**Hand-over after the customer visit: lifting delivery robot with touchscreen, and its cart**

The customer runs hospital stores and light assembly halls. Staff push loaded carts between stations all day. They want an indoor robot that lifts a castor cart, carries it to the next station and sets it down. One cart comes with each robot. We expect 800 sets a year.

What they need:
- 150 kg of goods on the cart, in racks with a footprint up to 600 × 650 mm. Loading height at the station 400 mm at most.
- Lifting or lowering within 10 s. The carried cart clears a level floor by at least 30 mm.
- 1.2 m/s. A laden stop from full speed within 0.5 m on a dry floor.
- Ramps of 1:12, door sills up to 15 mm and lift-car gaps up to 30 mm, all laden.
- Aisles 950 mm wide with the cart, passages of 700 mm without it, and a lift car 1,100 mm deep.
- Overall height 1,400 mm at most. Screen of at least 9 inches, its centre 1.0 to 1.3 m above the floor.
- Robot and empty cart together 120 kg at most, because some halls have raised floors.
- Ten hours on one charge, driving a third of the time and laden for half of that. Recharged within 6 hours.
- The existing docks have two contacts, 109 and 142 mm above the floor, and supply 6 A. The robot docks with either end.
- IP43: floors are mopped and spills happen.
- An emergency stop within reach from the front and both sides, which still works if one contact fails. One person can push a stopped or flat robot aside.

The maker builds service robots from sheet metal, machined and moulded parts. Each moulded shape gets one single-cavity mould. Assembly is by hand, by people who don't do fine adjustment.

The designer's answer:

**Loads to design for**

The parts add up to about 85 kg for the robot and 21 kg for the cart. With 150 kg of goods that makes 256 kg. The lift raises goods, cart and its own plate: 181 kg, or 1,776 N. Positions below run from the axle, with the nose ahead.

**1. Stand under the load, not beside it**

Forks from one end would hold 171 kg at least 378 mm outside the wheels. An 85 kg robot balances that only with its own weight 171 × 378 / 85 = 760 mm behind them. Cart and robot would then exceed the 1,100 mm lift car. So a 740 × 500 mm body goes under the cart, and only its nose and a slim mast stand ahead of the cart. Robot and cart together are about 920 mm long.

**2. Share out 339 mm of height**

The top of the cart's frame is at 339 mm. Its 30 mm steel tubes leave 309 mm beneath, and the lowered lift mat lies at 298 mm, so the robot enters with 11 mm to spare. A stroke of 51 mm closes that gap and raises the cart 40 mm. The end switches act 2 mm before each hard stop, so I count on 9 mm and 38 mm. At a ramp's foot its rear castors dip by up to 201 / 12 = 17 mm, so they stay clear. Turned inward, the cart's castors pass the body with about 30 mm a side.

Separate feet at the corners of a 600 × 650 mm rack would stand over the frame's openings. So a 12 mm plywood board covers the frame, and goods stand at 351 mm.

**3. Lift on four screws with one motor**

- A scissor folded this flat, say 400 mm arms with their pins 40 mm apart in height, needs about 1,776 / 0.1 = 18 kN of thrust. Four separate actuators need synchronising, or the plate racks.
- I use four Tr18×4 screws, 160 × 320 mm apart. The cart's centre lies 99 mm inside the rear pair. One 25-tooth pinion drives two 75-tooth gears, and each of these drives two 25-tooth screw gears.
- At 34% screw and 90% gear efficiency the pinion needs 1,776 × 0.004 / (2π × 0.34 × 0.9) = 3.7 N·m. A 120 W motor with a 30:1 worm gear gives about 6.9 N·m at 100 rpm, if the worm is 60% efficient.
- 51 mm at 6.7 mm/s takes 7.6 s. The screws hold the load without a brake, as they lock themselves below 50% efficiency; the worm, at 60%, doesn't.
- Four 16 mm shafts in ball bushings take the side forces. Each nut floats 0.5 mm, so it doesn't fight them.
- Dowels and a reamed motor seat fix the gear centres, so nobody sets the mesh.

**4. Let the payload press on the drive wheels**

Springs that give the tyres a constant 540 N, about two thirds of the empty robot's weight so that its castors stay down, would brake 256 kg at only 1.1 m/s² with friction of 0.5, and stop in 0.68 m. I put each drive wheel and front castor on a rocker of 20 mm aluminium plate instead, pivoted 110 mm ahead of the axle. The rear castors stay on the chassis. With the robot's own weight taken over the axle, the laden pivots carry about 1,550 N and the two tyres about 900 N. The stop then takes 0.41 m.

At its pivot the rocker sees 450 N × 110 mm. The 15 mm bush bore leaves 2.5 mm of plate above and below it. Counting only the bar's 30 mm width, that is 43 MPa, and 65 MPa when braking adds 225 N × 113 mm.

**5. Drive**

At the 120 kg mass limit, a 1:12 ramp with 2% rolling drag needs (220 + 53) N × 0.085 m / 2 = 11.6 N·m a wheel. The 170 mm hub motors are rated at 12 N·m and peak at 30. At 135 rpm they give 1.2 m/s.

**6. Sills and gaps**

A 75 mm castor sinks only 3 mm into a 30 mm gap. A 15 mm sill is harder: the castors need a run-up. A roller 13 mm off the floor meets the sill first. Its sprung arm yields 8 mm and takes only 40 to 60 N, so the tyres keep their load. The roller also touches down at 3.3° of forward pitch, just before the rocker buffers close at 3.6°.

**7. Carry the lift's load to the wheels**

The screws stand on thrust bearings in a 20 mm aluminium base. Two 12 × 25 mm ribs on the 4 mm steel floor carry it. The rear castors' 961 N, 119 mm behind the last tapped holes, bends each rib there by 57 N·m, or about 78 MPa without the floor's help. A cross rib takes the load out to the pivots: 775 N × 123 mm gives 76 MPa in the rib alone. The deck above carries guides, sensors and mast, but not the lifted weight.

**8. Mast and screen**

- The column is an aluminium extrusion, 216 × 38 mm, with chambers for cables and ports for screws. The 10.1 inch screen leans back 25°, with its centre at 1,153 mm.
- Two M8 screws from above hold the mast. A 100 N forward push on the head puts about 4.4 kN on each.
- The stop button sits on top of the head.

**9. Power, stop and cables**

- Electronics take about 42 W. Driving takes about 73 W (33 N of mean drag × 1.2 m/s at 75% efficiency, and 20 W to hold the brakes open), which over a third of the time adds 24 W on average. The 25.6 V, 30 Ah battery holds 768 Wh, enough for 11 to 12 hours when new.
- Two stop contacts act on two relays in series, so either alone cuts the drives. A held button releases the wheel brakes from a reserve pack.
- The mast's four leads plug in under its foot, with loops that let it be held 150 mm up. Nose and tail have enough slack to stand 300 mm off while they are plugged in. Wheel leads have slack for the rockers.
- Both lidars look out through a slot between 233 and 251 mm, at leg height.

**10. Keep water off**

Moulded housings and wells enclose the wheels. A rubber mat on the top plate hugs everything that passes through it. Gears and power board lie in pans.

The joint between floor and skirt is barely 1 mm wide and might still pass a 1 mm wire, so a foam strip fills it. Two 2 mm steel plates close the roller's window, one on each side of the bridge leg that crosses it, with 0.5 mm beside the leg. The raised roller stays 1 mm below them.

**Making, at 800 a year**

- Floor, window plates, chassis brackets, battery tray: laser-cut steel, bent where needed. The chassis is welded, then reamed in a jig, so heat can't shift the bores.
- Rockers, lift plate, gear cover: laser-cut aluminium. The rockers' bush seats and the cover's motor seat and one dowel hole are reamed; the other dowel gets a milled slot.
- Lift base: milled. Posts, sleeves, axles: turned.
- Gears: hobbed; the small ones are hardened.
- Shells, covers, wells, head: moulded ABS, with about 0.7° of draft on the skirt and 1° on wells and head. Nose and tail share one mould and differ in drilled holes.
- Cart: sawn square tube, welded.
- Mats and gaskets: die cut. The floor's strip: foam tape off the roll.
- Bought: hub motors, gearmotor, screws with nuts, bearings, castors, battery, drivers, computers, sensors, display, plugs, the cart's board cut to size.

**Assembly and service**

1. Weld and coat chassis, deck frame and cart.
2. Fit rear castors, roller, wheel housings, rockers, motors and posts.
3. Build the lift on the bench, then dowel and bolt it down.
4. Fit battery, wheel driver, shelf, power board and computer.
5. Add top plate and mat, then the open deck. Lay its leads before closing it.
6. Plug in and lower the finished mast.
7. Stick the foam strip round the floor. Fit side panels, nose and tail, then the lift plate.
8. Fit the cart's castors and glue on its board.

The battery comes out rearward once the tail and its strap are off. The lidars come out upward through hatches under the lift plate.

**Check against the brief**

- Payload 150 kg: the lift motor gives 6.9 N·m for 3.7, and the ribs' 78 MPa stay below S235's yield of 235. Off-centre goods, shocks and weld fatigue have to be worked out.
- Rack footprint: met, cart top 714 × 756 mm for 600 × 650. The board takes racks on separate feet too.
- Loading height: met, 351 of 400 mm with the board.
- Lift time and clearance: met, 7.6 of 10 s, and 38 mm for 30 at the upper switch.
- Speed: 1.2 m/s at 135 rpm, with nothing in hand for flattened tyres or a low battery. The motors need a speed reserve.
- Stop: 0.41 m calculated, or 0.44 m with ballast at the 120 kg limit, which leaves 50 ms for reaction. It takes 19 N·m a wheel, so the spring brakes' torque and delay must be specified; to be tested.
- Ramp: 11.6 N·m is well within the peak, but only 3% under the rated 12 on an assumed drag. The motors' heating on the longest ramp has to be worked out; grip to be tested.
- Sills and gaps: nose first, to be tested. Laden in reverse: missed. The heavily loaded rear castors then lead, and I expect them to stick even at low edges, so routes must cross sills nose first. From rest they stick that way too: 15 mm takes 961 N × 30 / 22.5 = 1,281 N, against 450 N of grip. Question to the buyer: may 1:12 wedges be laid on both sides of each sill?
- Widths: met, about 810 of 950 mm with the cart's castors turned out, 500 of 700 mm without the cart.
- Lift car: length met, about 920 of 1,100 mm. Robot and cart can't turn on the spot in there, so a car with only one door makes them cross the gap in reverse: missed when laden. Larger rear castors have to be worked out for this; they take room from battery and skirt.
- Height and screen: met, about 1,248 of 1,400 mm over the stop button; 10.1 inches for 9, at 1,153 mm for 1,000 to 1,300.
- Mass: to be weighed. The parts add up to about 106 kg, board included. Ballast, larger castors and the other changes come on top and must stay within 120 kg.
- Running time: ten hours take 660 Wh, 86% of a new battery, before lifts and ramps. How far it may age has to be laid down; to be tested.
- Charging: 30 Ah / 6 A = 5 h plus taper, with the electronics off. Left on, they draw 1.6 A and make it 6.9 h, so how they are switched off at the dock has to be settled; to be tested.
- Dock contacts: heights met, strips at 109 and 142 mm on nose and tail. From 251 mm up, the antenna housing overhangs the tail's strips by about 18 mm, and above 1 m the head overhangs the nose's by about 42 mm. The docks' outline has to be compared, and docking with both ends tested.
- IP43: missed underneath. The rocker slots and the windows for the axles pass a 1 mm wire. Rubber gaiters must close the openings round rockers and axles; their shape has to be worked out, so that they follow the rockers' travel. Lidars, cart sensor and column socket sit in the open deck above the mat, and must be sealed to IP43 themselves. Spray to be tested.
- Emergency stop: met, about 1.25 m up and at most 450 mm in from the cart's sides; either contact cuts the drives. Pushing aside: the brakes can be released; the force it takes is to be tested.

Other weak spots:
- The gap under the raised plate has no guard and could crush a hand. Lowering relies on both lidars seeing nobody near. A pressure-sensitive edge round the plate must stop and raise it at a touch; the deck's recess for it and its lead to the moving plate have to be worked out.
- The lift has no hand drive, so a flat robot can't set its cart down. A crank and the way to it have to be worked out.
- A 100 N forward push on the head tips the empty robot on to its buffers. Ballast low in the tail must prevent that; its mass has to be worked out, and shares the 14 kg left with the other changes.

The larger rear castors, the gaiters, the pressure-sensitive edge, the lift's crank, the motors' speed reserve and the ballast aren't in the model below yet. All of them hold up its release, and so does the buyer's answer on the wedges.

design.py (build123d, millimetres) builds the pieces and their assembly, and ends with product, the parts list, where each made piece names the folder of its shop programs. Its other words: bodies: what moves as one, the first standing still; joins: how the copies of a body hold; joints: a tree, each at 0 in the pose drawn; stops: copies that meet at the end of a range; couples: gears, screws, belts and cables; followers: pushed along until they touch; rolls: how it runs on the floor; springs: their two ends; cables: drawn only; order: each copy with the way it comes from, and how far; show: about six seconds of the product at work; along: threaded on before the wire is fixed; carries: the load of its use; yearly: how many are made in a year; spec: the ratings, loads, sizes and flows of such a product; drives: what moves each axis; tools: tool points with their payload. Part 1 of 4:

FILE: design.py
"""Lifting delivery robot with its cart. The nose faces -y; the origin is on the floor between the drive wheels."""
import functools
import math

from build123d import *


UP, DOWN = (Align.CENTER, Align.CENTER, Align.MIN), (Align.CENTER, Align.CENTER, Align.MAX)
CUT, COMMON = Mode.SUBTRACT, Mode.INTERSECT
PITCH = {3: 0.5, 4: 0.7, 5: 0.8, 6: 1, 8: 1.25, 10: 1.5}
CORE = {3: 2.5, 4: 3.3, 5: 4.2, 6: 5, 8: 6.8, 10: 8.5}
CLEAR = {3: 3.4, 4: 4.5, 5: 5.5, 6: 6.6, 8: 9, 10: 11}
SINK = {3: 6.8, 5: 11.2, 8: 18}  # countersinks for ISO 10642
LEAD_IN, DRILL_POINT = 0.5, 0.3  # a drill's point is so many diameters long
PRESS, LIGHT_PRESS = 0.03, 0.01  # interference of bushing seats and of bearing seats, which all end on a shoulder
GRIP = 0.6  # how much rubber is stretched over, or squeezed into, what it seals
BARB, DRAFT = 0.4, 1
SPRING_WASHER = (4.3, 9, 1)  # DIN 6796, drawn flat: it keeps the preload of the M4 screws that clamp only 3 mm of metal
WAVE_WASHER = (4.3, 9, 0.5)  # DIN 137, drawn flat: it follows the plastic as that creeps
TURN = Rot(0, 0, 180)


def pair(x, y=0):
    return [(-x, y), (x, y)]


def four(x, y, at=(0, 0)):
    return [(at[0] + i * x, at[1] + j * y) for j in (-1, 1) for i in (-1, 1)]


# Plans: half width, half length, the corner's centre and its radius. Sides and ends are crowned.
BASE = (250, 370, 154, 279, 85)
DECK = (243, 351, 147, 260, 85)

# Lower shell: levels are (height, inset from the plan)
WALL = 3
SKIRT_Z, SHOULDER_Z, LEDGE_Z = 78, 233, 230
SHELL_OUTSIDE = [(SKIRT_Z, 0), (196, 1.5), (200, 4), (200.2, 5.6), (202.4, 5.8), (SHOULDER_Z, 24)]
SHELL_INSIDE = [(SKIRT_Z - 1, WALL), (194, WALL + 1.5), (LEDGE_Z - WALL, 24)]
RIM_INSET, LEDGE_INSET = 27, 42
SEAM_Y, SEAM_GAP = 104, 0.4
SEAM_COVER, SEAM_COVER_Z = (30, 92), 139  # a flush oblong cover sits in each seam
SEAM_FLANGE, SEAM_COVER_WALL = 5, 1.8  # its flange is bonded behind the side panel, and backs the edge of nose or tail
TONGUE_X, TONGUE = 210, (6, 12)  # the side panels' ledges reach behind those of nose and tail
LUG, END_LUG_X, END_LUG_Y, PANEL_LUG_Y = (30, 16, 16), 90, 145, 70  # screwed from under the floor
LUG_THREAD, LUG_INSET = 10, WALL + 0.35 + LUG[1] / 2  # leaves room for the adhesive
EYE_X, EYE_Z, EYE_D = 15, 177, 18
STRIP, STRIP_R, STRIP_Z, STUD_X = (76, 10, 4), 2, (109, 142), 25
STRIP_NUT_DEPTH, STRIP_NUT_T, TERMINAL = WALL + 0.2, 2.4, (16, 4.4, 0.8)
RECEIVER_Z, RECEIVER_D = 125.5, 18
BUTTON_X, BUTTON_Z, BUTTON_D = 140, 180, 16

# Chassis
FLOOR_T = 4
FLOOR_TOP = SKIRT_Z + FLOOR_T
RIB, RIB_X, RIB_THREAD = (12, 25), 35, 14
BRIDGE_TOP = FLOOR_TOP + RIB[1]
BRIDGE_LENGTH, DRIVER_BRIDGE_LENGTH, BRIDGE_WIDTH, CROSS_RIB_LENGTH = 384, 220, 118, 380
POST_D, POST_AT = 20, four(180, 180)
SPIGOT_D, SPIGOT_HOLE_D, SPIGOT_SHORT, POST_WASHER = 12, 12.2, 0.5, (8.4, 21, 4)  # the posts' spigots line up floor, top plate and deck
TOP_T = SHOULDER_Z - LEDGE_Z
SWITCH_AT, SWITCH_D = (-140, 185), 20
FUSE, FUSE_AT, FUSE_HOLES, FUSE_STUDS = (50, 22, 20), (-145, 120), pair(31), pair(17)
TAIL_SOCKET, TAIL_SOCKET_AT, TAIL_SOCKET_HOLES = (16, 20, 80), (-212, 160), [(0, -17), (0, 17)]
HARNESS_CLIP, HARNESS_CLIP_AT, DATA_CLIP_AT = (7.4, 7.4), [(-202, -30), (-202, 30)], [(56, -120), (56, 80)]
BATTERY_CLIP, BATTERY_CLIP_AT, CLIP_WALL = (11, 5.6), [(-56, y) for y in (-150, -30, 90)], 1

# Castors and threshold roller
CASTOR_X, CASTOR_Y = 158, 286
CASTOR_AT = four(CASTOR_X, CASTOR_Y)
CASTOR_H, CASTOR_WHEEL_D, CASTOR_WIDTH, CASTOR_TRAIL = BRIDGE_TOP - FLOOR_T, 75, 62, 24
CASTOR_PLATE, CASTOR_HOLES = (60, 76, 4), four(22, 30)
CASTOR_ROOM_D, ROCKING_ROOM_D = 104, 134
RIB_LENGTH = 2 * CASTOR_Y - BRIDGE_WIDTH
ROLLER_Y, ROLLER_Z, ROLLER_D, ROLLER_WIDTH, ROLLER_HUB = -338, 43, 60, 24, 28
WELL_WALL, WELL_EDGE, WELL_PLAY = 2, 5, 0.3  # a well over each castor keeps its spray out of the body
WELL_FLANGE, WELL_SPIGOT = 1.5, 3  # the front ones stand in the floor's holes
WELL_BOSS, WELL_PEG, WELL_PEG_AT = (7.5, 3), (5, 3.5), (0, 56)  # and reach into the shelf
WELL_SLOT, WELL_TURN = (60, 56), 17  # the rocker's way in, and how far it is turned toward the middle

# The roller hangs on a sprung arm and gives way to a sill, so that the robot's weight stays on the drive wheels
ARM_T, ARM_PIVOT, ARM_END_R, ARM_TAIL, ARM_SWING = 15, (-268, 60), 12, 28, 6.5  # the swing, in degrees, lifts the roller by 8
ARM_X = -(ROLLER_HUB + ARM_T) / 2
ARM_BUSH, ARM_BUSH_FLANGE = (8.02, 12, 8), (16, 2)  # ISO 2795
ARM_SCREW = (8, 20, 6, 11, (13, 5.5, 4))  # ISO 7379: shoulder and its length, thread and its length, head and key
ARM_SPRING, ARM_SPRING_Y, ARM_SPRING_Z = (12, 1.6, 7, 36), -308, 50  # outside, wire, coils, free length: 40 to 60 N at the roller
ARM_SEAT_THREAD = 8  # a screw's head centres each end of the spring
ROLLER_BRACKET_T, ROLLER_BRACKET, ROLLER_SCREWS = 5, (48, 40), four(8, 11, (-62, ARM_PIVOT[0]))
ROLLER_WINDOW, ROLLER_BOLT_HOLE_D = (ROLLER_WIDTH + 3, 32), 8.2
WINDOW_PLATE, WINDOW_PLATE_GAP = (40, 20, 2), 0.5  # the gap lets in the bridge leg that crosses the window, but no 1 mm wire
WINDOW_PLATE_AT = [(0, s * ((FLOOR_T + WINDOW_PLATE[1]) / 2 + WINDOW_PLATE_GAP) - CASTOR_Y - (BRIDGE_WIDTH - FLOOR_T) / 2) for s in (-1, 1)]

# Drive units: each carrier is a rocker that shares the load between a drive wheel and the front castor of its side
TRACK, WHEEL_D, WHEEL_WIDTH, HUB_D = 370, 170, 56, 136
AXLE_Z, AXLE_D, AXLE_FLAT, AXLE_END, HUB_HALF, STACK = WHEEL_D / 2, 16, 7, 72, 27, 29
CARRIER_Z, CARRIER_T, CARRIER_BAR, CARRIER_END_Y, CARRIER_R = CASTOR_H, 20, (116, 146), 34, 4
CARRIER_TOP = CARRIER_Z + CARRIER_T
PIVOT_Y, PIVOT_Z = -110, CARRIER_Z + CARRIER_T / 2  # the drive wheel takes about three fifths of the pivot's load
PIVOT_D, PIVOT_LENGTH, PIVOT_WIDTH, PIVOT_T = 12, 100, 26, 6  # ISO 7379 shoulder screw
BOSS_LENGTH = 84
PIVOT_X = CARRIER_BAR[0] + BOSS_LENGTH / 2
BUSH, BUSH_FLANGE = (PIVOT_D + 0.02, 15, 16), (18, 1.5)  # ISO 2795
CLAMP, CLAMP_GAP, CLAMP_X, CLAMP_SCREW_Y = (30, 60, 30), 0.5, sum(CARRIER_BAR) / 2, 19
CLAMP_SCREWS, AXLE_PAD_T = [(0, -CLAMP_SCREW_Y), (0, CLAMP_SCREW_Y)], CARRIER_Z - AXLE_Z - AXLE_FLAT
BUFFER, BUFFER_Y = (25, 17), (-59, -143)  # behind and ahead of the pivot
BUFFER_AT = [at for y in BUFFER_Y for at in pair(CLAMP_X, y)]
ROCK = [round(math.degrees(math.atan((CARRIER_Z - FLOOR_TOP - BUFFER[1]) / (abs(y - PIVOT_Y) + BUFFER[0] / 2))), 1) for y in BUFFER_Y]  # wheel down, wheel up
HOUSING_WIDTH, HOUSING_WALL, HOUSING_R = 70, 2, 5
HOUSING_ROWS = [(0, 93), (48, 92), (106, 44)]  # height and half length
HOUSING_FEET, HOUSING_FOOT, AXLE_SLOT = [(-41, -80), (-41, 80), (41, -35), (41, 35)], (14, 14, 2.5), (24, 26)
HOUSING_TOP = FLOOR_TOP + HOUSING_ROWS[-1][0]

# Lift gearing
STROKE, LEAD = 51, 4
MODULE, SMALL_TEETH, CENTRE_TEETH, BACKLASH = 2, 25, 75, 0.1
CENTRES = MODULE * (SMALL_TEETH + CENTRE_TEETH) / 2
PINION_AT, SCREW_X = (0, 15), 80
SCREW_Y = CENTRES + math.sqrt(CENTRES ** 2 - SCREW_X ** 2)
CENTRE_AT = [(0, PINION_AT[1] + y) for y in (-CENTRES, CENTRES)]
SCREW_AT = four(SCREW_X, SCREW_Y, PINION_AT)
LIFT_BASE, LIFT_BASE_WAIST, LIFT_BASE_R = (206, 370, 20), (120, 274), 12
LIFT_BASE_TOP = BRIDGE_TOP + LIFT_BASE[2]
BASE_SCREWS, COVER_POST_AT = four(RIB_X, 176, PINION_AT), four(50, 177, PINION_AT) + pair(50, PINION_AT[1])
DOWEL, DOWEL_AT, DOWEL_DEPTH = (6, 60), pair(RIB_X, PINION_AT[1]), 16  # pressed into the base, they locate it on the ribs and the cover on it
DOWEL_DRILL_D, DOWEL_PRESS_D, DOWEL_SLIP_D, DOWEL_DRILLED = DOWEL[0] - 0.2, DOWEL[0] - 0.02, DOWEL[0] + 0.02, DOWEL_DEPTH + 0.5
DOWEL_SLOT = 8  # the cover takes the second dowel in a slot that points at the first, so their distance may scatter
B6801, B6903, B51101 = (12, 21, 5), (17, 30, 7), (12, 26, 9)
THRUST_DEPTH, SEAT_DEPTH, SEAT_THROUGH_D, PINION_ROOM_D = 6, 2 * B6801[2], 18, 20  # a shoulder stands between thrust and radial bearings
SCREW_SEAT_D, END_FLOAT = B6801[1] - LIGHT_PRESS, 0.1
JOURNAL_D, SMALL_WIDTH, CENTRE_WIDTH = 12, 16, 15
GEAR_Z = LIFT_BASE_TOP - THRUST_DEPTH + B51101[2]
CENTRE_HOLES, CENTRE_HOLE_D, CENTRE_HOLE_R, CENTRE_LIP_D = 6, 32, 44, 26
CENTRE_SEAT_D = B6903[1] - LIGHT_PRESS  # N7, for a turning outer ring
GEAR_AXLE_SPIGOT, GEAR_AXLE_COLLAR = 5, (21, 3)
KEY = (4, 12, 2.5, 7.8)  # DIN 6885: width, length, depth in the shaft, reach of the hub's keyway
COVER_POST, COVER_T, MOTOR_PILOT_D, AXLE_HEAD_ROOM_D = (12, 22), 5, 25, 22
COVER_Z = LIFT_BASE_TOP + COVER_POST[1]
COVER_TOP = COVER_Z + COVER_T
GEAR_PAN, GEAR_PAN_R, GEAR_PAN_FLOOR = (224, 384, COVER_POST[1]), 20, 1.8  # with the cover it shuts the gears in, and keeps their grease
PAN_WALL = 2
THREAD_D, THREAD_LENGTH, NUT, NUT_FLOAT = 18, 96, (30, 36), 0.5  # each nut floats sideways under its sleeve's shoulder
SLEEVE_D, SLEEVE_BORE, SLEEVE_SET_Z = 40, (20, 92), 18
NUT_SLOT = (4, 7, 5.2)  # depth, width and height: the tips of two screws take the nut's torque and any pull
MOTOR_SCREWS = four(22, 22, PINION_AT)
LIFT_DRIVER_AT, LIFT_DRIVER_HOLES = (-68, 88), [(0, -54), (0, 54)]
RESERVE, RESERVE_AT = (45, 96, 22), (-74, -62)  # it has the lift driver's ears
IMU_AT, IMU_HOLES = (76, -40), [(0, -20), (0, 20)]
FLAG_Y, FLAG_X, FLAG_WIDTH, FLAG_T, FLAG_TIP_Z, FLAG_TAIL = -128, 30, 44, 3, 167, 8
FLAG_SCREWS = [(0, FLAG_Y - 14.5), (0, FLAG_Y + 14.5)]
LIMIT_Y, LIMIT_EAR, LIMIT_FORK, OVERRUN = -92, 16, (24, 13), 2  # the fork's width and slot: the flag enters with 5 to spare each side
LIMIT_Z = (FLAG_TIP_Z + OVERRUN, FLAG_TIP_Z + STROKE - OVERRUN)  # each switch trips before its hard stop
LIMIT_FOOT_SCREWS = [(FLAG_X - 12, LIMIT_Y + 18), (FLAG_X + 12, LIMIT_Y + 18)]

# Deck
DECK_Z, DECK_TOP = 251, 286
DECK_PLATE_Z, DECK_PLATE_T = 254, 4
DECK_PLATE_TOP = DECK_PLATE_Z + DECK_PLATE_T
DECK_RIB_X, DECK_RIB_Y = 120, (-308, 278)
DECK_SCREWS, DECK_SCREW_SEAT = four(DECK_RIB_X, 170), (10, 1.5)  # their heads are sunk, clear of the lift plate
DECK_WINDOW = (110, 130, 30)
DUCT_AT, DUCT_D = (0, -190), 32
LIDAR, LIDAR_AT, LIDAR_HOLES, LIDAR_HEAD_D = (68, 54, 22), [(0, -260), (0, 266)], pair(41), 46
LIDAR_HATCH = (102, 60, 6)  # under the lift plate; each lidar comes out through it
CART_SENSOR_AT, CART_SENSOR_D, CART_SENSOR_HOLES = (0, 210), 36, pair(24)
CART_SENSOR_HATCH = (66, 36, 4)  # as for the lidars
GUIDE_AT, GUIDE_D, GUIDE_SCREW_X = four(158, 222), 16, 16
LMH16, LMH16_HOLES = (16, 28, 37, 6), four(11, 15.5)  # self-aligning, in the sizes of LMH16UU: bore, body, length, flange
GUIDE_FLANGE, GUIDE_FLATS = (48, 24, 8), (14, 12)  # a spanner holds the shaft by its flats while the lift is up
GUIDE_COLLAR_GAP = 0.5  # without the lift plate each guide sinks so far, on to its collar
DRIP_MAT_T, DRIP_MAT_INSET = 1.5, 24.5
LIFT_Z, LIFT_T, MAT_T, LIFT_HALF, LIFT_R, MAT_INSET = 288, 8, 2, 298, 22, 4
LIFT_TOP = LIFT_Z + LIFT_T
GUIDE_Z = DECK_PLATE_TOP + LMH16[3] - LMH16[2] - STROKE
GUIDE_LENGTH = LIFT_Z - GUIDE_FLANGE[2] - GUIDE_Z
EYE_BOLT_AT = pair(208)
BLOCK_HALF, BLOCK_Y, BLOCK_TOP, BLOCK_WALL = 140, (353, 366, 392), 297, 2.5  # its top stays under the mat, to pass under the cart's bars
BLOCK_FLOOR_SCREWS, BLOCK_TONGUE, BLOCK_TAB, BLOCK_TAB_X = pair(35, 323), (100, 312), (16, 21), 80
ANTENNA_LEAD_AT, GROMMET_D = [(0, 324), (0, 380)], 10

# Column
COLUMN_HALF, COLUMN_FRONT, COLUMN_BACK, COLUMN_R, COLUMN_WALL = 108, -349, -311, 12, 2.5
COLUMN_Z, COLUMN_TOP = 288, 1068
PORT_Y, PORT_D, PORT_DEPTH = -328, 11, 18
PORT_X, PORT_PITCH = 59, 46
PORTS = pair(PORT_X - PORT_PITCH // 2, PORT_Y) + pair(PORT_X + PORT_PITCH // 2, PORT_Y)
LIGHT_Y, LIGHT_WIDTH, LIGHT_DEPTH = -324, 16, 8
DIFFUSER_WALL, DIFFUSER_PLAY = 1.5, 0.6  # play in all, at mouth and undercut: 0.1 is left with the groove 0.15 small and powder coated, and the diffuser 0.2 large
DIFFUSER_FOOT = (2, 18)  # it runs in the groove's undercut: each diffuser slides in from the top, stands on the column's foot and is free to grow upward
FOOT_HALF, FOOT_BACK, FOOT_T, FOOT_SCREWS = 142, -309, 5, pair(129, PORT_Y)
FOOT_SCREW_ROOM_D, FOOT_WINDOW = 15, (52, 22, 5)  # the mast comes off by two M8 screws from above, and unplugs under this window
COLUMN_BLOCK, COLUMN_BLOCK_X = (116, 30, 15), 82  # screwed to the column under its foot
COLUMN_PAD = (40, 30, 10)  # welded to the deck at the ribs' ends
COLUMN_SOCKET, COLUMN_SOCKET_HOLES = (44, 20, 23), pair(27)
CLAMP_PLATE, NECK_HOLES, NECK_HOLE_D, LIGHT_HOLE_D = (70, 28, 3), pair(11, PORT_Y), 16, 6.5
LIMITER = (6.4, 10, 2.7)  # steel sleeves in the neck's floor take the screws' preload

# Head: its own z points out of the screen
HEAD, HEAD_R, HEAD_WALL, HEAD_SEAM, HEAD_TILT = (310, 192, 60), 23, 2.8, 38, 25
HEAD_PLACE = Location((0, -376, 1153), (90 - HEAD_TILT, 0, 0))
GLASS, GLASS_R, SCREEN, LCD = (300, 182, 2), 18, (224, 128), (236, 142, 5)
MICROPHONE_Y = 80
MICROPHONES = pair(19, MICROPHONE_Y) + pair(57, MICROPHONE_Y)
ARRAY, ARRAY_SCREWS, BOOT = (128, 12, 1.6), pair(38, MICROPHONE_Y), (8, 5.5, 0.5)  # the array squeezes a boot with a membrane on to each hole
GLASS_TAPE_T, GLASS_TAPE_INSET = 0.6, 1  # double-sided acrylic foam tape, which lets the bezel grow under the glass
GLASS_SEAT, LCD_WINDOW = GLASS[2] + GLASS_TAPE_T, (LCD[0] + 3, LCD[1] + 3, 2)
HEAD_LEDGE = GLASS_SEAT + 2.5
HEAD_LIP, HEAD_GASKET, HEAD_GASKET_FITTED = (1.3, 2), (1.5, 1.5), 1  # the seam's rebate and lip; the gasket's width and thickness
HEAD_SCREWS, HEAD_BOSS_END, WELL_D = four(135, 72), 17, 8
BOSS_D, PILOT_D = 7.5, 2.7  # for 3.5 mm tapping screws
STOP_X, STOP_DEPTH, STOP_D, STOP_HOLE_D = 90, 21, 22, 22.5
STOP_PLACE = Location((STOP_X, HEAD[1] / 2 - (HEAD_SEAM - STOP_DEPTH) * math.tan(math.radians(DRAFT)), -STOP_DEPTH), (DRAFT - 90, 0, 0))
RELEASE_AT = (-88, 58)  # the brake release, 22 mm, on the head's back
SPEAKER_AT, ANDROID_AT, ANDROID_HOLES, ANDROID_DEPTH = (88, 58), (15, 0), four(62, 36), GLASS[2] + LCD[2] + 6

# Camera pod: its own z points forward from the column's crown
POD_Z = 995
POD_PLACE = Location((0, COLUMN_FRONT, POD_Z), (90, 0, 0))
POD_BASE, POD_FACE, POD_WALL = (138, 92, 8), (112, 53, 7), 2.5
POD_FACE_PLACE = Location((0, 18, 54), (-15, 0, 0))
POD_WINDOW, POD_MOUTH, POD_SLOT = (102, 45, 1.2), (80, 30), (74, 9, -22)
CAMERA, CAMERA_DEPTH, CAMERA_SCREWS = (48, 22), 13, pair(31)
POD_SCREWS, POD_CABLE_D, POD_ACCESS_D, POD_SCREW_DEPTH = pair(54, -33), 16, 8, 3.4
DEPTH_CAMERA, DEPTH_CAMERA_GAP, DEPTH_CAMERA_HOLES = (78, 24, 11), 0.3, pair(22.5)  # it laps the slot all round
DEPTH_BRACKET_T, DEPTH_BRACKET_Z, DEPTH_BRACKET_END, DEPTH_BRACKET_HALF = 2, 12, -33, 48
DEPTH_BOSSES, DEPTH_BOSS_D, DEPTH_PILOT = pair(44, -28), 6, (2.3, 10)  # for 2.9 mm tapping screws

# Battery and electronics
BATTERY, BATTERY_Y, BATTERY_RUNNER = (246, 132, 104), 277, 4
SHEET_T, TRAY_PLAY, STRAP_WIDTH, PAD_T, PAD_FITTED = 3, 1, 40, 6, 4
TRAY_LIPS = (26, 14)  # at the sides and at the ends: the battery lifts over the rear one
STRAP_SCREWS_Y, STRAP_SCREW_Z = (-10, 10), 18
STRAP_STANDOFF = (5.4, 8, 5)  # shank, length and thread; its closed end lies flush inside the tray, so no screw can reach the battery
DRIVER_HOLES, STANDOFF_HOLES, STANDOFF_H = four(70, 34), four(88, 40), 40
SHELF, SHELF_T, SHELF_Z = (298, 118), 4, BRIDGE_TOP + STANDOFF_H
BOARD, BOARD_AT, BOARD_HOLES, BOARD_STANDOFF = (150, 114, 1.6), (-74, 7), four(70, 52), 8
BOARD_TRAY, BOARD_TRAY_R = (158, 122, 17), 6  # its rim stands over the board, and shields it from all openings in the floor
GATE_ROOM_D = 10  # a hole in the shelf clears the stub of the tray's sprue
BOARD_SOCKETS = {"battery": (-40, 44), "wheels": (44, 44), "lift": (60, 44), "rear strips": (-70, 33), "front strips": (-70, 17),
                 "button": (-32, 6), "enable": (65, 10), "stop": (-17, 6), "brakes": (25, 6), "reserve": (12, -6), "release": (25, -6), "head": (46, -2), "computer": (62, -2),
                 "tail": (-36, -52), "cart": (-22, -52), "bus": (36, -52), "nose": (54, -52)}
COMPUTER_X, COMPUTER_HOLES = 70, four(54, 26)
WHEEL_DRIVER, LIFT_DRIVER, COMPUTER = (128, 97, 31), (56, 96, 26), (96, 100, 40)
SHELF_TOP = SHELF_Z + SHELF_T
BOARD_Z = SHELF_TOP + BOARD_STANDOFF

# Plugs: width, thickness, length in the socket and outside it, heavy contacts. Each duty has its own section, and enters no other's socket
BATTERY_PLUG, SUPPLY_PLUG, MOTOR_PLUG = (24, 12, 10, 14, 2), (16, 9, 8, 12, 2), (20, 8, 8, 12, 3)
BUTTON_PLUG, RAIL_PLUG, SIGNAL_PLUG, STOP_PLUG = (8.5, 9, 5, 7, 0), (10, 7.5, 5, 7, 0), (12, 6, 5, 7, 0), (14, 5, 5, 7, 0)
MINIATURE_PLUG = (5.2, 3.8, 5, 7, 0)  # it passes the grommets and the light tapes' holes
PLUG_KINDS = {"Battery plug": BATTERY_PLUG, "Supply plug": SUPPLY_PLUG, "Motor plug": MOTOR_PLUG, "Button plug": BUTTON_PLUG,
              "Rail plug": RAIL_PLUG, "Signal plug": SIGNAL_PLUG, "Stop plug": STOP_PLUG, "Miniature plug": MINIATURE_PLUG}

# Cart
TUBE, TUBE_WALL, TUBE_R = 30, 2.5, 3
CART_WIDTH, CART_LENGTH, CART_TOP, CART_Y, CART_BAR_X = 714, 756, 339, 76, 196
CART_FOOT_T = 5
CART_BOARD_T = 12
CART_LEG_AT = four((CART_WIDTH - TUBE) / 2, (CART_LENGTH - TUBE) / 2, (0, CART_Y))
CART_LEG = CART_TOP - TUBE - CASTOR_H - CART_FOOT_T
CART_BAR = CART_LENGTH - 2 * TUBE
CART_INNER, CART_OUTER = CART_BAR_X - TUBE, CART_WIDTH / 2 - CART_BAR_X - 1.5 * TUBE
CART_GAP = CART_TOP - TUBE - LIFT_TOP - MAT_T


# Outlines

def crown(half, across, along, r):
    """Radius of the arc that crosses an axis at half and runs into the corner."""
    rise = half - r - across
    return r + (rise ** 2 + along ** 2) / (2 * rise)


def plan(shape, inset=0, z=0):
    a, b, cx, cy, r = shape
    corner = Vector(cx, cy)
    side = (corner - Vector(a - crown(a, cx, cy, r), 0)).normalized()
    end = (corner - Vector(0, b - crown(b, cy, cx, r))).normalized()
    p, m, q = (corner + way * (r - inset) for way in (side, (side + end).normalized(), end))
    half = [(p.X, -p.Y), (a - inset, 0), (p.X, p.Y), (m.X, m.Y), (q.X, q.Y), (0, b - inset), (-q.X, q.Y), (-m.X, m.Y)]
    ring = [(x, y, z) for x, y in half + [(-x, -y) for x, y in half] + half[:1]]
    return Face(Wire([Edge.make_three_point_arc(*ring[k:k + 3]) for k in range(0, 16, 2)]))


def levels(shape, rows):
    return [plan(shape, inset, z) for z, inset in rows]


def on_end(x, inset):
    """y of the base's tail at x."""
    r = crown(BASE[1], BASE[3], BASE[2], BASE[4])
    return BASE[1] - r + math.sqrt((r - inset) ** 2 - x ** 2)


def on_side(y, inset):
    """x of the base's side at y."""
    r = crown(BASE[0], BASE[2], BASE[3], BASE[4])
    return BASE[0] - r + math.sqrt((r - inset) ** 2 - y ** 2)


def on_nose(x, z):
    """A place on the skirt's nose; its z points outward."""
    lean = SHELL_OUTSIDE[1][1] / (SHELL_OUTSIDE[1][0] - SKIRT_Z)
    r, y = crown(BASE[1], BASE[3], BASE[2], BASE[4]), on_end(x, lean * (z - SKIRT_Z))
    out = Vector(x, BASE[1] - r - y).normalized()
    return Location(Plane((x, -y, z), x_dir=(-out.Y, out.X, 0), z_dir=out + Vector(0, 0, lean)))


def on_flank(y, z):
    """A place on the skirt's side at +x; its z points outward."""
    lean = SHELL_OUTSIDE[1][1] / (SHELL_OUTSIDE[1][0] - SKIRT_Z)
    r, x = crown(BASE[0], BASE[2], BASE[3], BASE[4]), on_side(y, lean * (z - SKIRT_Z))
    out = Vector(x + r - BASE[0], y).normalized()
    return Location(Plane((x, y, z), x_dir=(-out.Y, out.X, 0), z_dir=out + Vector(0, 0, lean)))


def nose_lug(x):
    r = crown(BASE[1], BASE[3], BASE[2], BASE[4]) - LUG_INSET
    return Location((x, -on_end(x, LUG_INSET), FLOOR_TOP), (0, 0, math.degrees(math.asin(x / r))))


def side_lug(y):
    r = crown(BASE[0], BASE[2], BASE[3], BASE[4]) - LUG_INSET
    return Location((on_side(y, LUG_INSET), y, FLOOR_TOP), (0, 0, 90 + math.degrees(math.asin(y / r))))


NOSE_LUGS = [nose_lug(-END_LUG_X), nose_lug(END_LUG_X), side_lug(-END_LUG_Y), TURN * side_lug(END_LUG_Y)]
PANEL_LUGS = [side_lug(-PANEL_LUG_Y), side_lug(PANEL_LUG_Y)]
LUGS = NOSE_LUGS + [TURN * place for place in NOSE_LUGS + PANEL_LUGS] + PANEL_LUGS
SHELL_SCREWS = [(place.position.X, place.position.Y) for place in LUGS]


def rounded(width, height, r, place=Location()):
    with BuildSketch() as sketch:
        RectangleRounded(width, height, r)
    return sketch.face().moved(place)


def cup(outline, height, wall, floor):
    """An open box on z = 0, whose walls have draft; outline is that of its rim, as width, length and corner radius."""
    lean = math.tan(math.radians(DRAFT))
    rim = lambda inset, z: rounded(outline[0] - 2 * inset, outline[1] - 2 * inset, outline[2] - inset, Pos(0, 0, z))
    with BuildPart() as box:
        loft([rim(lean * height, 0), rim(0, height)])
        loft([rim(wall + lean * (height - floor), floor), rim(wall, height)], mode=CUT)
    return box.part


def bent(points, t, plane=Plane.XZ):
    """Section of a bent sheet round its middle line; the inside radius is one thickness."""
    path = [Vector(p) for p in points]
    ways = [(b - a).normalized() for a, b in zip(path, path[1:])]
    lefts = [Vector(-w.Y, w.X) * t / 2 for w in ways]
    shifts = [lefts[0], *((a + b) / (1 + a.normalized().dot(b.normalized())) for a, b in zip(lefts, lefts[1:])), lefts[-1]]
    with BuildSketch(plane) as sketch:
        Polygon(*[p + s for p, s in zip(path, shifts)], *[p - s for p, s in zip(path, shifts)][::-1], align=None)
        for k in range(1, len(path) - 1):
            inward = shifts[k] * math.copysign(1, ways[k - 1].cross(ways[k]).Z)
            fillet(sketch.vertices().sort_by_distance(path[k] + inward)[0], t)
            fillet(sketch.vertices().sort_by_distance(path[k] - inward)[0], 2 * t)
    return sketch.sketch


def holes(points, d, z=0):
    with Locations([(x, y, z) for x, y in points]):
        Hole(d / 2)


def sunk_holes(points, size, z):
    with Locations([(x, y, z) for x, y in points]):
        CounterSinkHole(CLEAR[size] / 2, SINK[size] / 2, counter_sink_angle=90)


def blind_threads(places, size, depth):
    """Tapped to depth, and drilled three pitches deeper."""
    with Locations(places):
        Cylinder(size / 2, depth, align=DOWN, mode=CUT)
        Cylinder(CORE[size] / 2, depth + 3 * PITCH[size], align=DOWN, mode=CUT)


def spread(centres, points):
    return [(cx + x, cy + y) for cx, cy in centres for x, y in points]


def under(x, y, z):
    """A place that faces down."""
    return Location((x, y, z), (180, 0, 0))


def ahead(x, y, z):
    return Location((x, y, z), (90, 0, 0))


def behind(x, y, z):
    return Location((x, y, z), (-90, 0, 0))


def aside(x, y, z, side):
    return Location((x, y, z), (0, 90 * side, 0))


# Lower shell

@functools.cache
def shell_ring():
    with BuildPart() as ring:
        loft(levels(BASE, SHELL_OUTSIDE), ruled=True)
        loft(levels(BASE, SHELL_INSIDE), ruled=True, mode=CUT)
        extrude(plan(BASE, RIM_INSET, LEDGE_Z), WALL + 1, mode=CUT)
        loft(levels(BASE, [(LEDGE_Z - WALL - 1, LEDGE_INSET + 0.1), (LEDGE_Z + 1, LEDGE_INSET)]), mode=CUT)
    return ring.part


def seam_notch(y):
    """The room for the cover of the seam at y, on both sides of the robot."""
    with BuildSketch(Plane.YZ) as notch:
        with Locations((y, SEAM_COVER_Z)):
            SlotOverall(SEAM_COVER[1] + 2 * SEAM_GAP, SEAM_COVER[0] + 2 * SEAM_GAP, rotation=90)
    return Solid.extrude(notch.sketch.face().moved(Pos(-2 * BASE[0], 0)), (4 * BASE[0], 0, 0))


@functools.cache
def end_shell():
    """Nose and tail come from one mould."""
    with BuildPart() as shell:
        add(shell_ring())
        with Locations((0, -SEAM_Y - SEAM_GAP)):
            Box(4 * BASE[0], BASE[1], DECK_TOP, align=(Align.CENTER, Align.MAX, Align.MIN), mode=COMMON)
        add(seam_notch(-SEAM_Y), mode=CUT)
        with Locations((0, 0, LEDGE_Z - WALL / 2)):
            Box(2 * (TONGUE_X + SEAM_GAP) + TONGUE[0], 2 * (SEAM_Y + TONGUE[1] + SEAM_GAP), WALL + 2, mode=CUT)
    return shell.part


STRIP_PLACES = [on_nose(0, z) for z in STRIP_Z]
DOCK_HOLES = [(place * Pos(x, 0), CLEAR[3]) for place in STRIP_PLACES for x in (-STUD_X, STUD_X)] + [(on_nose(0, RECEIVER_Z), RECEIVER_D)]
FRONT_HOLES = DOCK_HOLES + [(on_nose(x, EYE_Z), EYE_D) for x in (-EYE_X, EYE_X)]
REAR_HOLES = DOCK_HOLES + [(on_nose(BUTTON_X, BUTTON_Z), BUTTON_D)]


def drilled_shell(openings):
    with BuildPart() as shell:
        add(end_shell())
        for place, d in openings:
            with Locations(place):
                Cylinder(d / 2, 4 * WALL, mode=CUT)
    return shell.part


def make_front_shell():
    return drilled_shell(FRONT_HOLES)


def make_rear_shell():
    return drilled_shell(REAR_HOLES)


def make_side_panel():
    with BuildPart() as panel:
        add(shell_ring())
        Box(2 * BASE[0], 2 * SEAM_Y, DECK_TOP, align=(Align.MIN, Align.CENTER, Align.MIN), mode=COMMON)
        for y in (-SEAM_Y, SEAM_Y):
            add(seam_notch(y), mode=CUT)
        with Locations([(TONGUE_X, s * (SEAM_Y + TONGUE[1] / 2), LEDGE_Z) for s in (-1, 1)]):
            Box(*TONGUE, WALL, align=DOWN)
    return panel.part


def seam_oblong(grow, z):
    with BuildSketch(Plane.XY.offset(z)) as oblong:
        SlotOverall(SEAM_COVER[1] + 2 * grow, SEAM_COVER[0] + 2 * grow, rotation=90)
    return oblong.sketch


def make_seam_cover():
    """Its face is z = 0."""
    back = -WALL - 0.1 - SEAM_COVER_WALL
    with BuildPart() as cover:
        extrude(seam_oblong(SEAM_FLANGE, back), SEAM_COVER_WALL)
        extrude(seam_oblong(0, back), -back, taper=DRAFT)
        extrude(seam_oblong(-SEAM_COVER_WALL, back), -back - SEAM_COVER_WALL, taper=DRAFT, mode=CUT)
    return cover.part


def make_shell_lug():
    with BuildPart() as lug:
        Box(*LUG, align=UP)
        blind_threads([under(0, 0, 0)], 4, LUG_THREAD)
    return lug.part


def make_charging_strip():
    with BuildPart() as strip:
        with BuildSketch():
            SlotOverall(*STRIP[:2])
        extrude(amount=STRIP[2])
        fillet(strip.edges().group_by(Axis.Z)[-1], STRIP_R)
        holes(pair(STUD_X), 3)  # for flush self-clinching studs
    return strip.part


# Chassis

HOUSING_SCREWS = [(s * (TRACK / 2 + x), y) for s in (-1, 1) for x, y in HOUSING_FEET]
FLOOR_TAPS = {4: ROLLER_SCREWS + [(ARM_X, ARM_SPRING_Y)] + HOUSING_SCREWS + spread([TAIL_SOCKET_AT], TAIL_SOCKET_HOLES) + spread([FUSE_AT], FUSE_HOLES), 6: BUFFER_AT}


def make_floor_plate():
    with BuildPart() as plate:
        extrude(plan(BASE, WALL + 1), FLOOR_T)
        with BuildSketch():
            with Locations(pair(TRACK / 2)):
                RectangleRounded(HOUSING_WIDTH - 2 * HOUSING_WALL, 2 * (HOUSING_ROWS[0][1] - HOUSING_WALL), HOUSING_R)
            with Locations(pair(CLAMP_X)):
                RectangleRounded(CLAMP[0] + 60, CLAMP[1] + 14, 8)  # the axle clamp hangs in it
            with Locations(pair(CARRIER_BAR[0] - 22, -24)):
                RectangleRounded(36, 92, 8)  # and the motor's lead dips into this
            with Locations(CASTOR_AT[:2]):
                Circle(ROCKING_ROOM_D / 2)
            with Locations(CASTOR_AT[2:]):
                Circle(CASTOR_ROOM_D / 2)
            with Locations((0, ROLLER_Y - 1.5)):
                RectangleRounded(*ROLLER_WINDOW, 3)
        extrude(amount=FLOOR_T, mode=CUT)
        holes(POST_AT, SPIGOT_HOLE_D)
        holes(SHELL_SCREWS, CLEAR[4])
        for size, points in FLOOR_TAPS.items():
            holes(points, size)
        holes([SWITCH_AT], SWITCH_D + 0.4)
    return plate.part


def make_floor_seal():
    """Foam tape round the floor's edge, 1.5 thick when free; drawn as the skirt squeezes it."""
    with BuildPart() as seal:
        extrude(plan(BASE, WALL), FLOOR_T)
        extrude(plan(BASE, WALL + 1), FLOOR_T, mode=CUT)
    return seal.part


def bridge_section():
    y, z = (BRIDGE_WIDTH - FLOOR_T) / 2, RIB[1] - FLOOR_T / 2
    return bent([(-y, 0), (-y, z), (y, z), (y, 0)], FLOOR_T, Plane.YZ)


def make_castor_bridge():
    with BuildPart() as bridge:
        extrude(bridge_section(), BRIDGE_LENGTH / 2, both=True)
        holes(spread(pair(CASTOR_X), CASTOR_HOLES), CLEAR[5])
        holes(DRIVER_HOLES, 4)
    return bridge.part


def make_driver_bridge():
    with BuildPart() as bridge:
        extrude(bridge_section(), DRIVER_BRIDGE_LENGTH / 2, both=True)
        holes(DRIVER_HOLES + STANDOFF_HOLES, 4)
        holes(pair(CASTOR_X), ROCKING_ROOM_D + 2 * WELL_FLANGE + 2)  # the front wells pass
    return bridge.part


FLOOR_RIB_THREADS, FLOOR_RIB_DOWEL = [(0, y) for x, y in BASE_SCREWS if x > 0], (0, DOWEL_AT[0][1])


def make_floor_rib():
    with BuildPart() as rib:
        Box(RIB[0], RIB_LENGTH, RIB[1], align=UP)
        blind_threads([(x, y, RIB[1]) for x, y in FLOOR_RIB_THREADS], 6, RIB_THREAD)
        with Locations((*FLOOR_RIB_DOWEL, RIB[1])):
            Hole(DOWEL_SLIP_D / 2, DOWEL_DEPTH)
            Hole(DOWEL_DRILL_D / 2, DOWEL_DRILLED)
            with Locations((0, 0, -DOWEL_DRILLED)):
                Cone(0, DOWEL_DRILL_D / 2, DRILL_POINT * DOWEL_DRILL_D, align=DOWN, mode=CUT)
    return rib.part


def make_cross_rib():
    """Under the floor, it carries the lift's load out to both pivots."""
    with BuildPart() as rib:
        Box(CROSS_RIB_LENGTH, *RIB, align=UP)
    return rib.part


def make_window_plate():
    """Two of them close the roller's window from above."""
    return bar(*WINDOW_PLATE)


def make_top_plate():
    with BuildPart() as plate:
        extrude(plan(BASE, RIM_INSET + 1), TOP_T)
        holes(POST_AT, SPIGOT_HOLE_D)
        holes(SCREW_AT, SLEEVE_D + 4)
        holes(GUIDE_AT, LMH16[1] + 4)
        holes([DUCT_AT], DUCT_D + 2)
        extrude(rounded(12, FLAG_WIDTH + 8, 3, Pos(FLAG_X, FLAG_Y)), TOP_T, mode=CUT)
    return plate.part


def make_drip_mat():
    """Sheds what runs down through the deck; it hugs all that passes the top plate."""
    with BuildPart() as mat:
        extrude(plan(BASE, DRIP_MAT_INSET), DRIP_MAT_T)
        for points, d in ((SCREW_AT, SLEEVE_D), (GUIDE_AT, LMH16[1]), ([DUCT_AT], DUCT_D), (POST_AT, POST_D)):
            holes(points, d - GRIP)
        extrude(rounded(FLAG_T, FLAG_WIDTH, 0.5, Pos(FLAG_X, FLAG_Y)), DRIP_MAT_T, mode=CUT)
    return mat.part


def spacer(d, length, bore):
    with BuildPart() as tube:
        Cylinder(d / 2, length, align=UP)
        chamfer(tube.edges().filter_by(GeomType.CIRCLE), LEAD_IN)
        Hole(bore / 2)
    return tube.part


POST_LENGTH, POST_THREAD = LEDGE_Z - FLOOR_TOP, (8, 20)
POST_SPIGOTS = (FLOOR_T - SPIGOT_SHORT, DECK_PLATE_TOP - LEDGE_Z - SPIGOT_SHORT)  # below and above
GUIDE_SHAFT_D, GUIDE_THREAD = GUIDE_D - 0.01, (8, 18)  # g6
DECK_SPACER = (POST_D, DECK_PLATE_Z - SHOULDER_Z, SPIGOT_HOLE_D)


def make_frame_post():
    below, above = POST_SPIGOTS
    with BuildPart() as post:
        with Locations((0, 0, -below)):
            Cylinder(SPIGOT_D / 2, below + POST_LENGTH + above, align=UP)
        chamfer(post.edges().filter_by(GeomType.CIRCLE), LEAD_IN)
        Cylinder(POST_D / 2, POST_LENGTH, align=UP)
        for shoulder, spigot in ((under(0, 0, 0), below), (Pos(0, 0, POST_LENGTH), above)):
            blind_threads([shoulder], *POST_THREAD)
            with Locations(shoulder):
                Cylinder(CLEAR[8] / 2, spigot, align=UP, mode=CUT)
    return post.part


def make_guide_shaft():
    across, long = GUIDE_FLATS
    with BuildPart() as shaft:
        Cylinder(GUIDE_SHAFT_D / 2, GUIDE_LENGTH, align=UP)
        chamfer(shaft.edges().filter_by(GeomType.CIRCLE), LEAD_IN)
        blind_threads([Pos(0, 0, GUIDE_LENGTH), under(0, 0, 0)], *GUIDE_THREAD)
        with Locations([(0, s * (across + GUIDE_D) / 2, GUIDE_LENGTH) for s in (-1, 1)]):
            Box(GUIDE_D, GUIDE_D, long, align=DOWN, mode=CUT)
    return shaft.part


def make_deck_spacer():
    return spacer(*DECK_SPACER)


def make_cover_post():
    return spacer(*COVER_POST, CLEAR[6])


GUIDE_COLLAR = (22, LIFT_Z - GUIDE_FLANGE[2] - GUIDE_COLLAR_GAP - DECK_PLATE_TOP - LMH16[3], GUIDE_D + 0.5)


def make_guide_collar():
    return spacer(*GUIDE_COLLAR)


def well_body(d, height, inset=0, z=0):
    """A castor well's outer form, from z up; with an inset, what lies so far inside it."""
    with BuildPart() as well:
        with BuildSketch(Plane.XY.offset(z)):
            Circle(d / 2 - inset)
        extrude(amount=height - inset - z, taper=DRAFT)
        fillet(well.edges().group_by(Axis.Z)[-1], WELL_EDGE - inset)
    return well.part


REAR_WELL = (CASTOR_ROOM_D + 2 * WELL_WALL + 2 * WELL_PLAY, CASTOR_H - FLOOR_TOP)
FRONT_WELL = (ROCKING_ROOM_D - WELL_PLAY, SHELF_Z - FLOOR_TOP - WELL_BOSS[1])
FRONT_WELLS = [Location((x, y, FLOOR_TOP), (0, 0, math.copysign(WELL_TURN, x))) for x, y in CASTOR_AT[:2]]


def make_rear_well():
    """It slides in under the castor bridge, and the castor's plate locks it there."""
    with BuildPart() as well:
        add(well_body(*REAR_WELL))
        add(well_body(*REAR_WELL, WELL_WALL), mode=CUT)
        extrude(rounded(CASTOR_PLATE[0] + 2 * WELL_PLAY, CASTOR_PLATE[1] + 2 * WELL_PLAY, 2), REAR_WELL[1], mode=CUT)
    return well.part


def well_slot():
    with BuildSketch(Plane.XZ) as slot:
        with Locations((0, -WELL_SPIGOT)):
            Trapezoid(*WELL_SLOT, 90 - 3 * DRAFT, align=(Align.CENTER, Align.MIN))
        fillet(slot.vertices().group_by(Axis.Y)[-1], 4)
    return slot.sketch


def make_front_well():
    """The rocker enters at +y. The shelf holds it down by a boss, and from turning by a peg."""
    with BuildPart() as well:
        add(well_body(*FRONT_WELL, z=-WELL_SPIGOT))
        Cylinder(ROCKING_ROOM_D / 2 + WELL_FLANGE, WELL_WALL, align=UP)
        add(well_body(*FRONT_WELL, WELL_WALL, -WELL_SPIGOT), mode=CUT)
        extrude(well_slot(), -ROCKING_ROOM_D, mode=CUT)
        for (d, high), z in ((WELL_BOSS, FRONT_WELL[1]), (WELL_PEG, FRONT_WELL[1] + WELL_BOSS[1])):
            with BuildSketch(Plane.XY.offset(z)):
                with Locations(WELL_PEG_AT):
                    Circle(d / 2)
            extrude(amount=high, taper=DRAFT)
        with Locations(under(*WELL_PEG_AT, FRONT_WELL[1] - WELL_WALL)):
            Hole(1.2, WELL_BOSS[1] + WELL_PEG[1])
    return well.part


ARM_PLACE = Location(Plane((ARM_X - ARM_T / 2, 0, 0), x_dir=(0, 1, 0), z_dir=(1, 0, 0)))
ARM_FACES = [Pos(*ARM_PIVOT, ARM_T), under(*ARM_PIVOT, 0)]
ARM_SEAT = behind(ARM_SPRING_Y, ARM_SPRING_Z, ARM_T / 2)
ARM_SHOULDER = aside(ARM_X - ARM_SCREW[1] / 2, *ARM_PIVOT, 1)
BRACKET_THREAD = Pos(0, -ARM_PIVOT[0], -SKIRT_Z) * ARM_SHOULDER


def make_roller_arm():
    """It lies flat, as it is cut. Its tail stops it at rest, and the horn over the axle at the top; both meet the floor plate."""
    (y, z), r, seat = ARM_PIVOT, ARM_END_R, ARM_SPRING[0] / 2 + 6
    horn = [Vector(y, z) + Vector(ROLLER_Y + s * r - y, SKIRT_Z - z).rotate(Axis.Z, ARM_SWING) for s in (1, -1)]
    with BuildPart() as arm:
        with BuildSketch() as sketch:
            Polygon((ROLLER_Y - r, ROLLER_Z - r), (ROLLER_Y + r, ROLLER_Z - r), (y + r, z - r), (y + ARM_TAIL, SKIRT_Z - r), (y + ARM_TAIL, SKIRT_Z),
                    (y + r, SKIRT_Z), (y - r, z + r), (ARM_SPRING_Y + seat, ARM_SPRING_Z), (ARM_SPRING_Y - seat, ARM_SPRING_Z), *horn, align=None)
            fillet(sketch.vertices(), 4)
        extrude(amount=ARM_T)
        holes([(ROLLER_Y, ROLLER_Z)], ROLLER_BOLT_HOLE_D)
        with Locations(ARM_FACES):
            CounterSinkHole(ARM_BUSH[1] / 2, ARM_BUSH[1] / 2 + LEAD_IN, ARM_T / 2, 90)
        blind_threads([ARM_SEAT], 4, ARM_SEAT_THREAD)
    return arm.part


def make_roller_spring():
    return ring(ARM_SPRING[0] - 2 * ARM_SPRING[1], ARM_SPRING[0], SKIRT_Z - ARM_SPRING_Z)


def make_roller_bracket():
    face, m = BRACKET_THREAD.position, ROLLER_BRACKET_T / 2
    with BuildPart() as bracket:
        extrude(bent([(face.X - ROLLER_BRACKET[0], -m), (face.X - m, -m), (face.X - m, face.Z - ARM_END_R)], ROLLER_BRACKET_T), ROLLER_BRACKET[1] / 2, both=True)
        holes([(x, y - ARM_PIVOT[0]) for x, y in ROLLER_SCREWS], CLEAR[4])
        with Locations(BRACKET_THREAD):
            Hole(ARM_SCREW[2] / 2, ROLLER_BRACKET_T + 1)
    return bracket.part


# Drive units

CARRIER_CASTOR_HOLES, CARRIER_THREADS = spread([(CASTOR_X, -CASTOR_Y)], CASTOR_HOLES), spread([(CLAMP_X, 0)], CLAMP_SCREWS)
BOSS_ENDS = [aside(PIVOT_X + s * BOSS_LENGTH / 2, PIVOT_Y, CARRIER_T / 2, s) for s in (-1, 1)]

def make_wheel_carrier():
    """Turned over, it serves the other side. Its arm passes inside the frame post."""
    (inner, outer), boss = CARRIER_BAR, CARRIER_BAR[0] + BOSS_LENGTH
    behind_pivot, ahead_pivot = PIVOT_Y + PIVOT_WIDTH / 2, PIVOT_Y - PIVOT_WIDTH / 2
    left, right = CASTOR_X - CASTOR_PLATE[0] / 2, CASTOR_X + CASTOR_PLATE[0] / 2
    back, front = CASTOR_PLATE[1] / 2 - CASTOR_Y, -CASTOR_PLATE[1] / 2 - CASTOR_Y
    post = POST_AT[0][1]
    with BuildPart() as carrier:
        with BuildSketch() as sketch:
            Polygon((inner, CARRIER_END_Y), (inner, back), (left, front), (right, front), (right, back), (outer, post - POST_D), (outer, post + POST_D),
                    (boss, ahead_pivot), (boss, behind_pivot), (outer, behind_pivot), (outer, CARRIER_END_Y), align=None)
            fillet(sketch.vertices(), CARRIER_R)
        extrude(amount=CARRIER_T)
        holes(CARRIER_CASTOR_HOLES, CLEAR[5])
        holes(CARRIER_THREADS, 8)
        with Locations(BOSS_ENDS):
            CounterSinkHole(BUSH[1] / 2, BUSH[1] / 2 + LEAD_IN, BOSS_LENGTH / 2, 90)
    return carrier.part


PIVOT_EARS = [aside(s * PIVOT_LENGTH / 2, 0, PIVOT_Z - FLOOR_TOP, s) for s in (-1, 1)]


def make_pivot_bracket():
    x, m, top = (PIVOT_LENGTH - PIVOT_T) / 2, PIVOT_T / 2, PIVOT_Z - FLOOR_TOP + PIVOT_WIDTH / 2
    with BuildPart() as bracket:
        extrude(bent([(-x, top), (-x, m), (x, m), (x, top)], PIVOT_T), PIVOT_WIDTH / 2, both=True)
        with Locations(PIVOT_EARS):
            CounterSinkHole(PIVOT_D / 2, PIVOT_D / 2 + LEAD_IN, PIVOT_T + 1, 90)
    return bracket.part


def housing_body(inset=0):
    """The wheel housing's outer form; with an inset, what lies so far inside it."""
    lean, roof = math.tan(math.radians(DRAFT)), HOUSING_ROWS[-1][0]
    rows = [(z - inset * z / roof, half - inset * (1 - z / roof / 2)) for z, half in HOUSING_ROWS]
    faces = [rounded(HOUSING_WIDTH - 2 * (inset + z * lean), 2 * half, HOUSING_R - inset, Pos(0, 0, z)) for z, half in rows]
    return Solid.make_loft([face.outer_wire() for face in faces], ruled=True)


def axle_slot():
    with BuildSketch(Plane.YZ) as slot:
        Trapezoid(*AXLE_SLOT, 90 - 3 * DRAFT, align=(Align.CENTER, Align.MIN))
        fillet(slot.vertices().group_by(Axis.Y)[-1], 6)
    return slot.sketch


def make_wheel_housing():
    """Keeps the tyre's spray out of the body; the axle enters at -x."""
    with BuildPart() as housing:
        with BuildSketch():
            with Locations(HOUSING_FEET):
                RectangleRounded(*HOUSING_FOOT[:2], 1)
        extrude(amount=HOUSING_FOOT[2])
        add(housing_body())
        add(housing_body(HOUSING_WALL), mode=CUT)
        extrude(axle_slot(), -HOUSING_WIDTH, mode=CUT)
        holes(HOUSING_FEET, CLEAR[4])
    return housing.part


def make_axle_clamp():
    """Its origin is on the axle."""
    top = AXLE_FLAT - CLAMP_GAP
    with BuildPart() as clamp:
        with Locations((0, 0, top)):
            Box(*CLAMP, align=DOWN)
        with BuildSketch(Plane.YZ):
            with Locations((0, top)):
                SlotCenterToCenter(2 * top, AXLE_D, rotation=90)
        extrude(amount=CLAMP[0], both=True, mode=CUT)
        holes(CLAMP_SCREWS, CLEAR[8])
    return clamp.part


def make_axle_pad():
    with BuildPart() as pad:
        Box(*CLAMP[:2], AXLE_PAD_T, align=UP)
        holes(CLAMP_SCREWS, CLEAR[8])
    return pad.part


# Lift

def gear_outline(teeth):
    """Involute teeth of 20 degrees, one centred on +x."""
    pitch, angle = MODULE * teeth / 2, math.radians(20)
    base, root, tip = pitch * math.cos(angle), pitch - 1.25 * MODULE, pitch + MODULE
    start = max(base, root + 0.3 * MODULE)
    involute = lambda a: math.tan(a) - a
    half = lambda r: (math.pi * MODULE / 2 - BACKLASH) / (2 * pitch) + involute(angle) - involute(math.acos(base / r))
    flank = [(r, half(r)) for r in (start + (tip - start) * k / 4 for k in range(5))]
    foot = (root, flank[0][1] + 0.28 * MODULE / root)
    blend = (root + 0.3 * (start - root), flank[0][1] + 0.09 * MODULE / root)
    edges = []
    for k in range(teeth):
        at = lambda r, a: Vector(r, 0).rotate(Axis.Z, math.degrees(a) + 360 * k / teeth)
        for s in (-1, 1):
            edges.append(Edge.make_spline([at(r, s * a) for r, a in flank]))
            edges.append(Edge.make_three_point_arc(*[at(r, s * a) for r, a in (foot, blend, flank[0])]))
        edges.append(Edge.make_three_point_arc(at(tip, -flank[-1][1]), at(tip, 0), at(tip, flank[-1][1])))
        edges.append(Edge.make_three_point_arc(at(*foot), at(root, math.pi / teeth), at(root, 2 * math.pi / teeth - foot[1])))
    return Face(Wire(edges))


def make_small_gear():
    with BuildPart() as gear:
        extrude(gear_outline(SMALL_TEETH), SMALL_WIDTH, dir=(0, 0, 1))
        Hole(JOURNAL_D / 2)
        chamfer(gear.edges().filter_by(GeomType.CIRCLE).filter_by(lambda e: e.is_closed), LEAD_IN)
        Box(KEY[3], KEY[0], SMALL_WIDTH, align=(Align.MIN, Align.CENTER, Align.MIN), mode=CUT)
    return gear.part


def centre_gear_blank():
    with BuildSketch() as sketch:
        Circle(MODULE * (CENTRE_TEETH + 2) / 2)
        Circle(CENTRE_LIP_D / 2, mode=CUT)
        with PolarLocations(CENTRE_HOLE_R, CENTRE_HOLES):
            Circle(CENTRE_HOLE_D / 2, mode=CUT)
    return sketch.face()


def make_centre_gear():
    with BuildPart() as gear:
        extrude(gear_outline(CENTRE_TEETH), CENTRE_WIDTH, dir=(0, 0, 1))
        with PolarLocations(CENTRE_HOLE_R, CENTRE_HOLES):
            Hole(CENTRE_HOLE_D / 2)
        with Locations(under(0, 0, 0)):
            CounterBoreHole(CENTRE_LIP_D / 2, CENTRE_SEAT_D / 2, 2 * B6903[2])
            Cone(CENTRE_SEAT_D / 2, CENTRE_SEAT_D / 2 + LEAD_IN, LEAD_IN, align=DOWN, mode=CUT)
    return gear.part


GEAR_AXLE_LENGTH = GEAR_AXLE_SPIGOT + GEAR_AXLE_COLLAR[1] + 2 * B6903[2]


def make_gear_axle():
    with BuildPart() as axle:
        Cylinder(B6903[0] / 2, GEAR_AXLE_LENGTH, align=UP)
        chamfer(axle.edges().filter_by(GeomType.CIRCLE), LEAD_IN)
        with Locations((0, 0, GEAR_AXLE_SPIGOT)):
            Cylinder(GEAR_AXLE_COLLAR[0] / 2, GEAR_AXLE_COLLAR[1], align=UP)
        Hole(CLEAR[10] / 2)
    return axle.part


def lift_base_outline():
    with BuildSketch() as sketch:
        with Locations(PINION_AT):
            Rectangle(*LIFT_BASE[:2])
        with Locations(pair(LIFT_BASE[0] / 2, PINION_AT[1])):
            Rectangle(LIFT_BASE[0] - LIFT_BASE_WAIST[0], LIFT_BASE_WAIST[1], mode=CUT)
        fillet(sketch.vertices(), LIFT_BASE_R)
    return sketch.sketch


THRUST_ROOM_D, SPIGOT_SEAT = B51101[1] + 0.02, (B6903[0] + 0.04, GEAR_AXLE_SPIGOT + 0.5)


def make_lift_base():
    top = LIFT_BASE[2]
    with BuildPart() as base:
        extrude(lift_base_outline(), top)
        with Locations([(x, y, top) for x, y in SCREW_AT]):
            CounterBoreHole(SEAT_THROUGH_D / 2, THRUST_ROOM_D / 2, THRUST_DEPTH)
            Cone(THRUST_ROOM_D / 2, THRUST_ROOM_D / 2 + LEAD_IN, LEAD_IN, align=DOWN, mode=CUT)
        with Locations([under(x, y, 0) for x, y in SCREW_AT]):
            Cylinder(SCREW_SEAT_D / 2, SEAT_DEPTH, align=DOWN, mode=CUT)
            Cone(SCREW_SEAT_D / 2, SCREW_SEAT_D / 2 + LEAD_IN, LEAD_IN, align=DOWN, mode=CUT)
        with Locations([(x, y, top) for x, y in CENTRE_AT]):
            CounterBoreHole(10 / 2, SPIGOT_SEAT[0] / 2, SPIGOT_SEAT[1])
        holes([PINION_AT], PINION_ROOM_D)
        holes(BASE_SCREWS, CLEAR[6])
        holes(COVER_POST_AT, 6)
        holes(DOWEL_AT, DOWEL_PRESS_D)
    return base.part


def make_gear_pan():
    """It lies on the lift base, over both dowels."""
    with BuildPart() as pan:
        with Locations(PINION_AT):
            add(cup((*GEAR_PAN[:2], GEAR_PAN_R), GEAR_PAN[2], PAN_WALL, GEAR_PAN_FLOOR))
        for points, d in ((SCREW_AT, B51101[1] + 3), (CENTRE_AT, GEAR_AXLE_COLLAR[0] + 3), ([PINION_AT], PINION_ROOM_D),
                          (BASE_SCREWS, 12), (COVER_POST_AT, COVER_POST[0] + 2), (DOWEL_AT, DOWEL[0] + 0.4)):
            holes(points, d)
    return pan.part
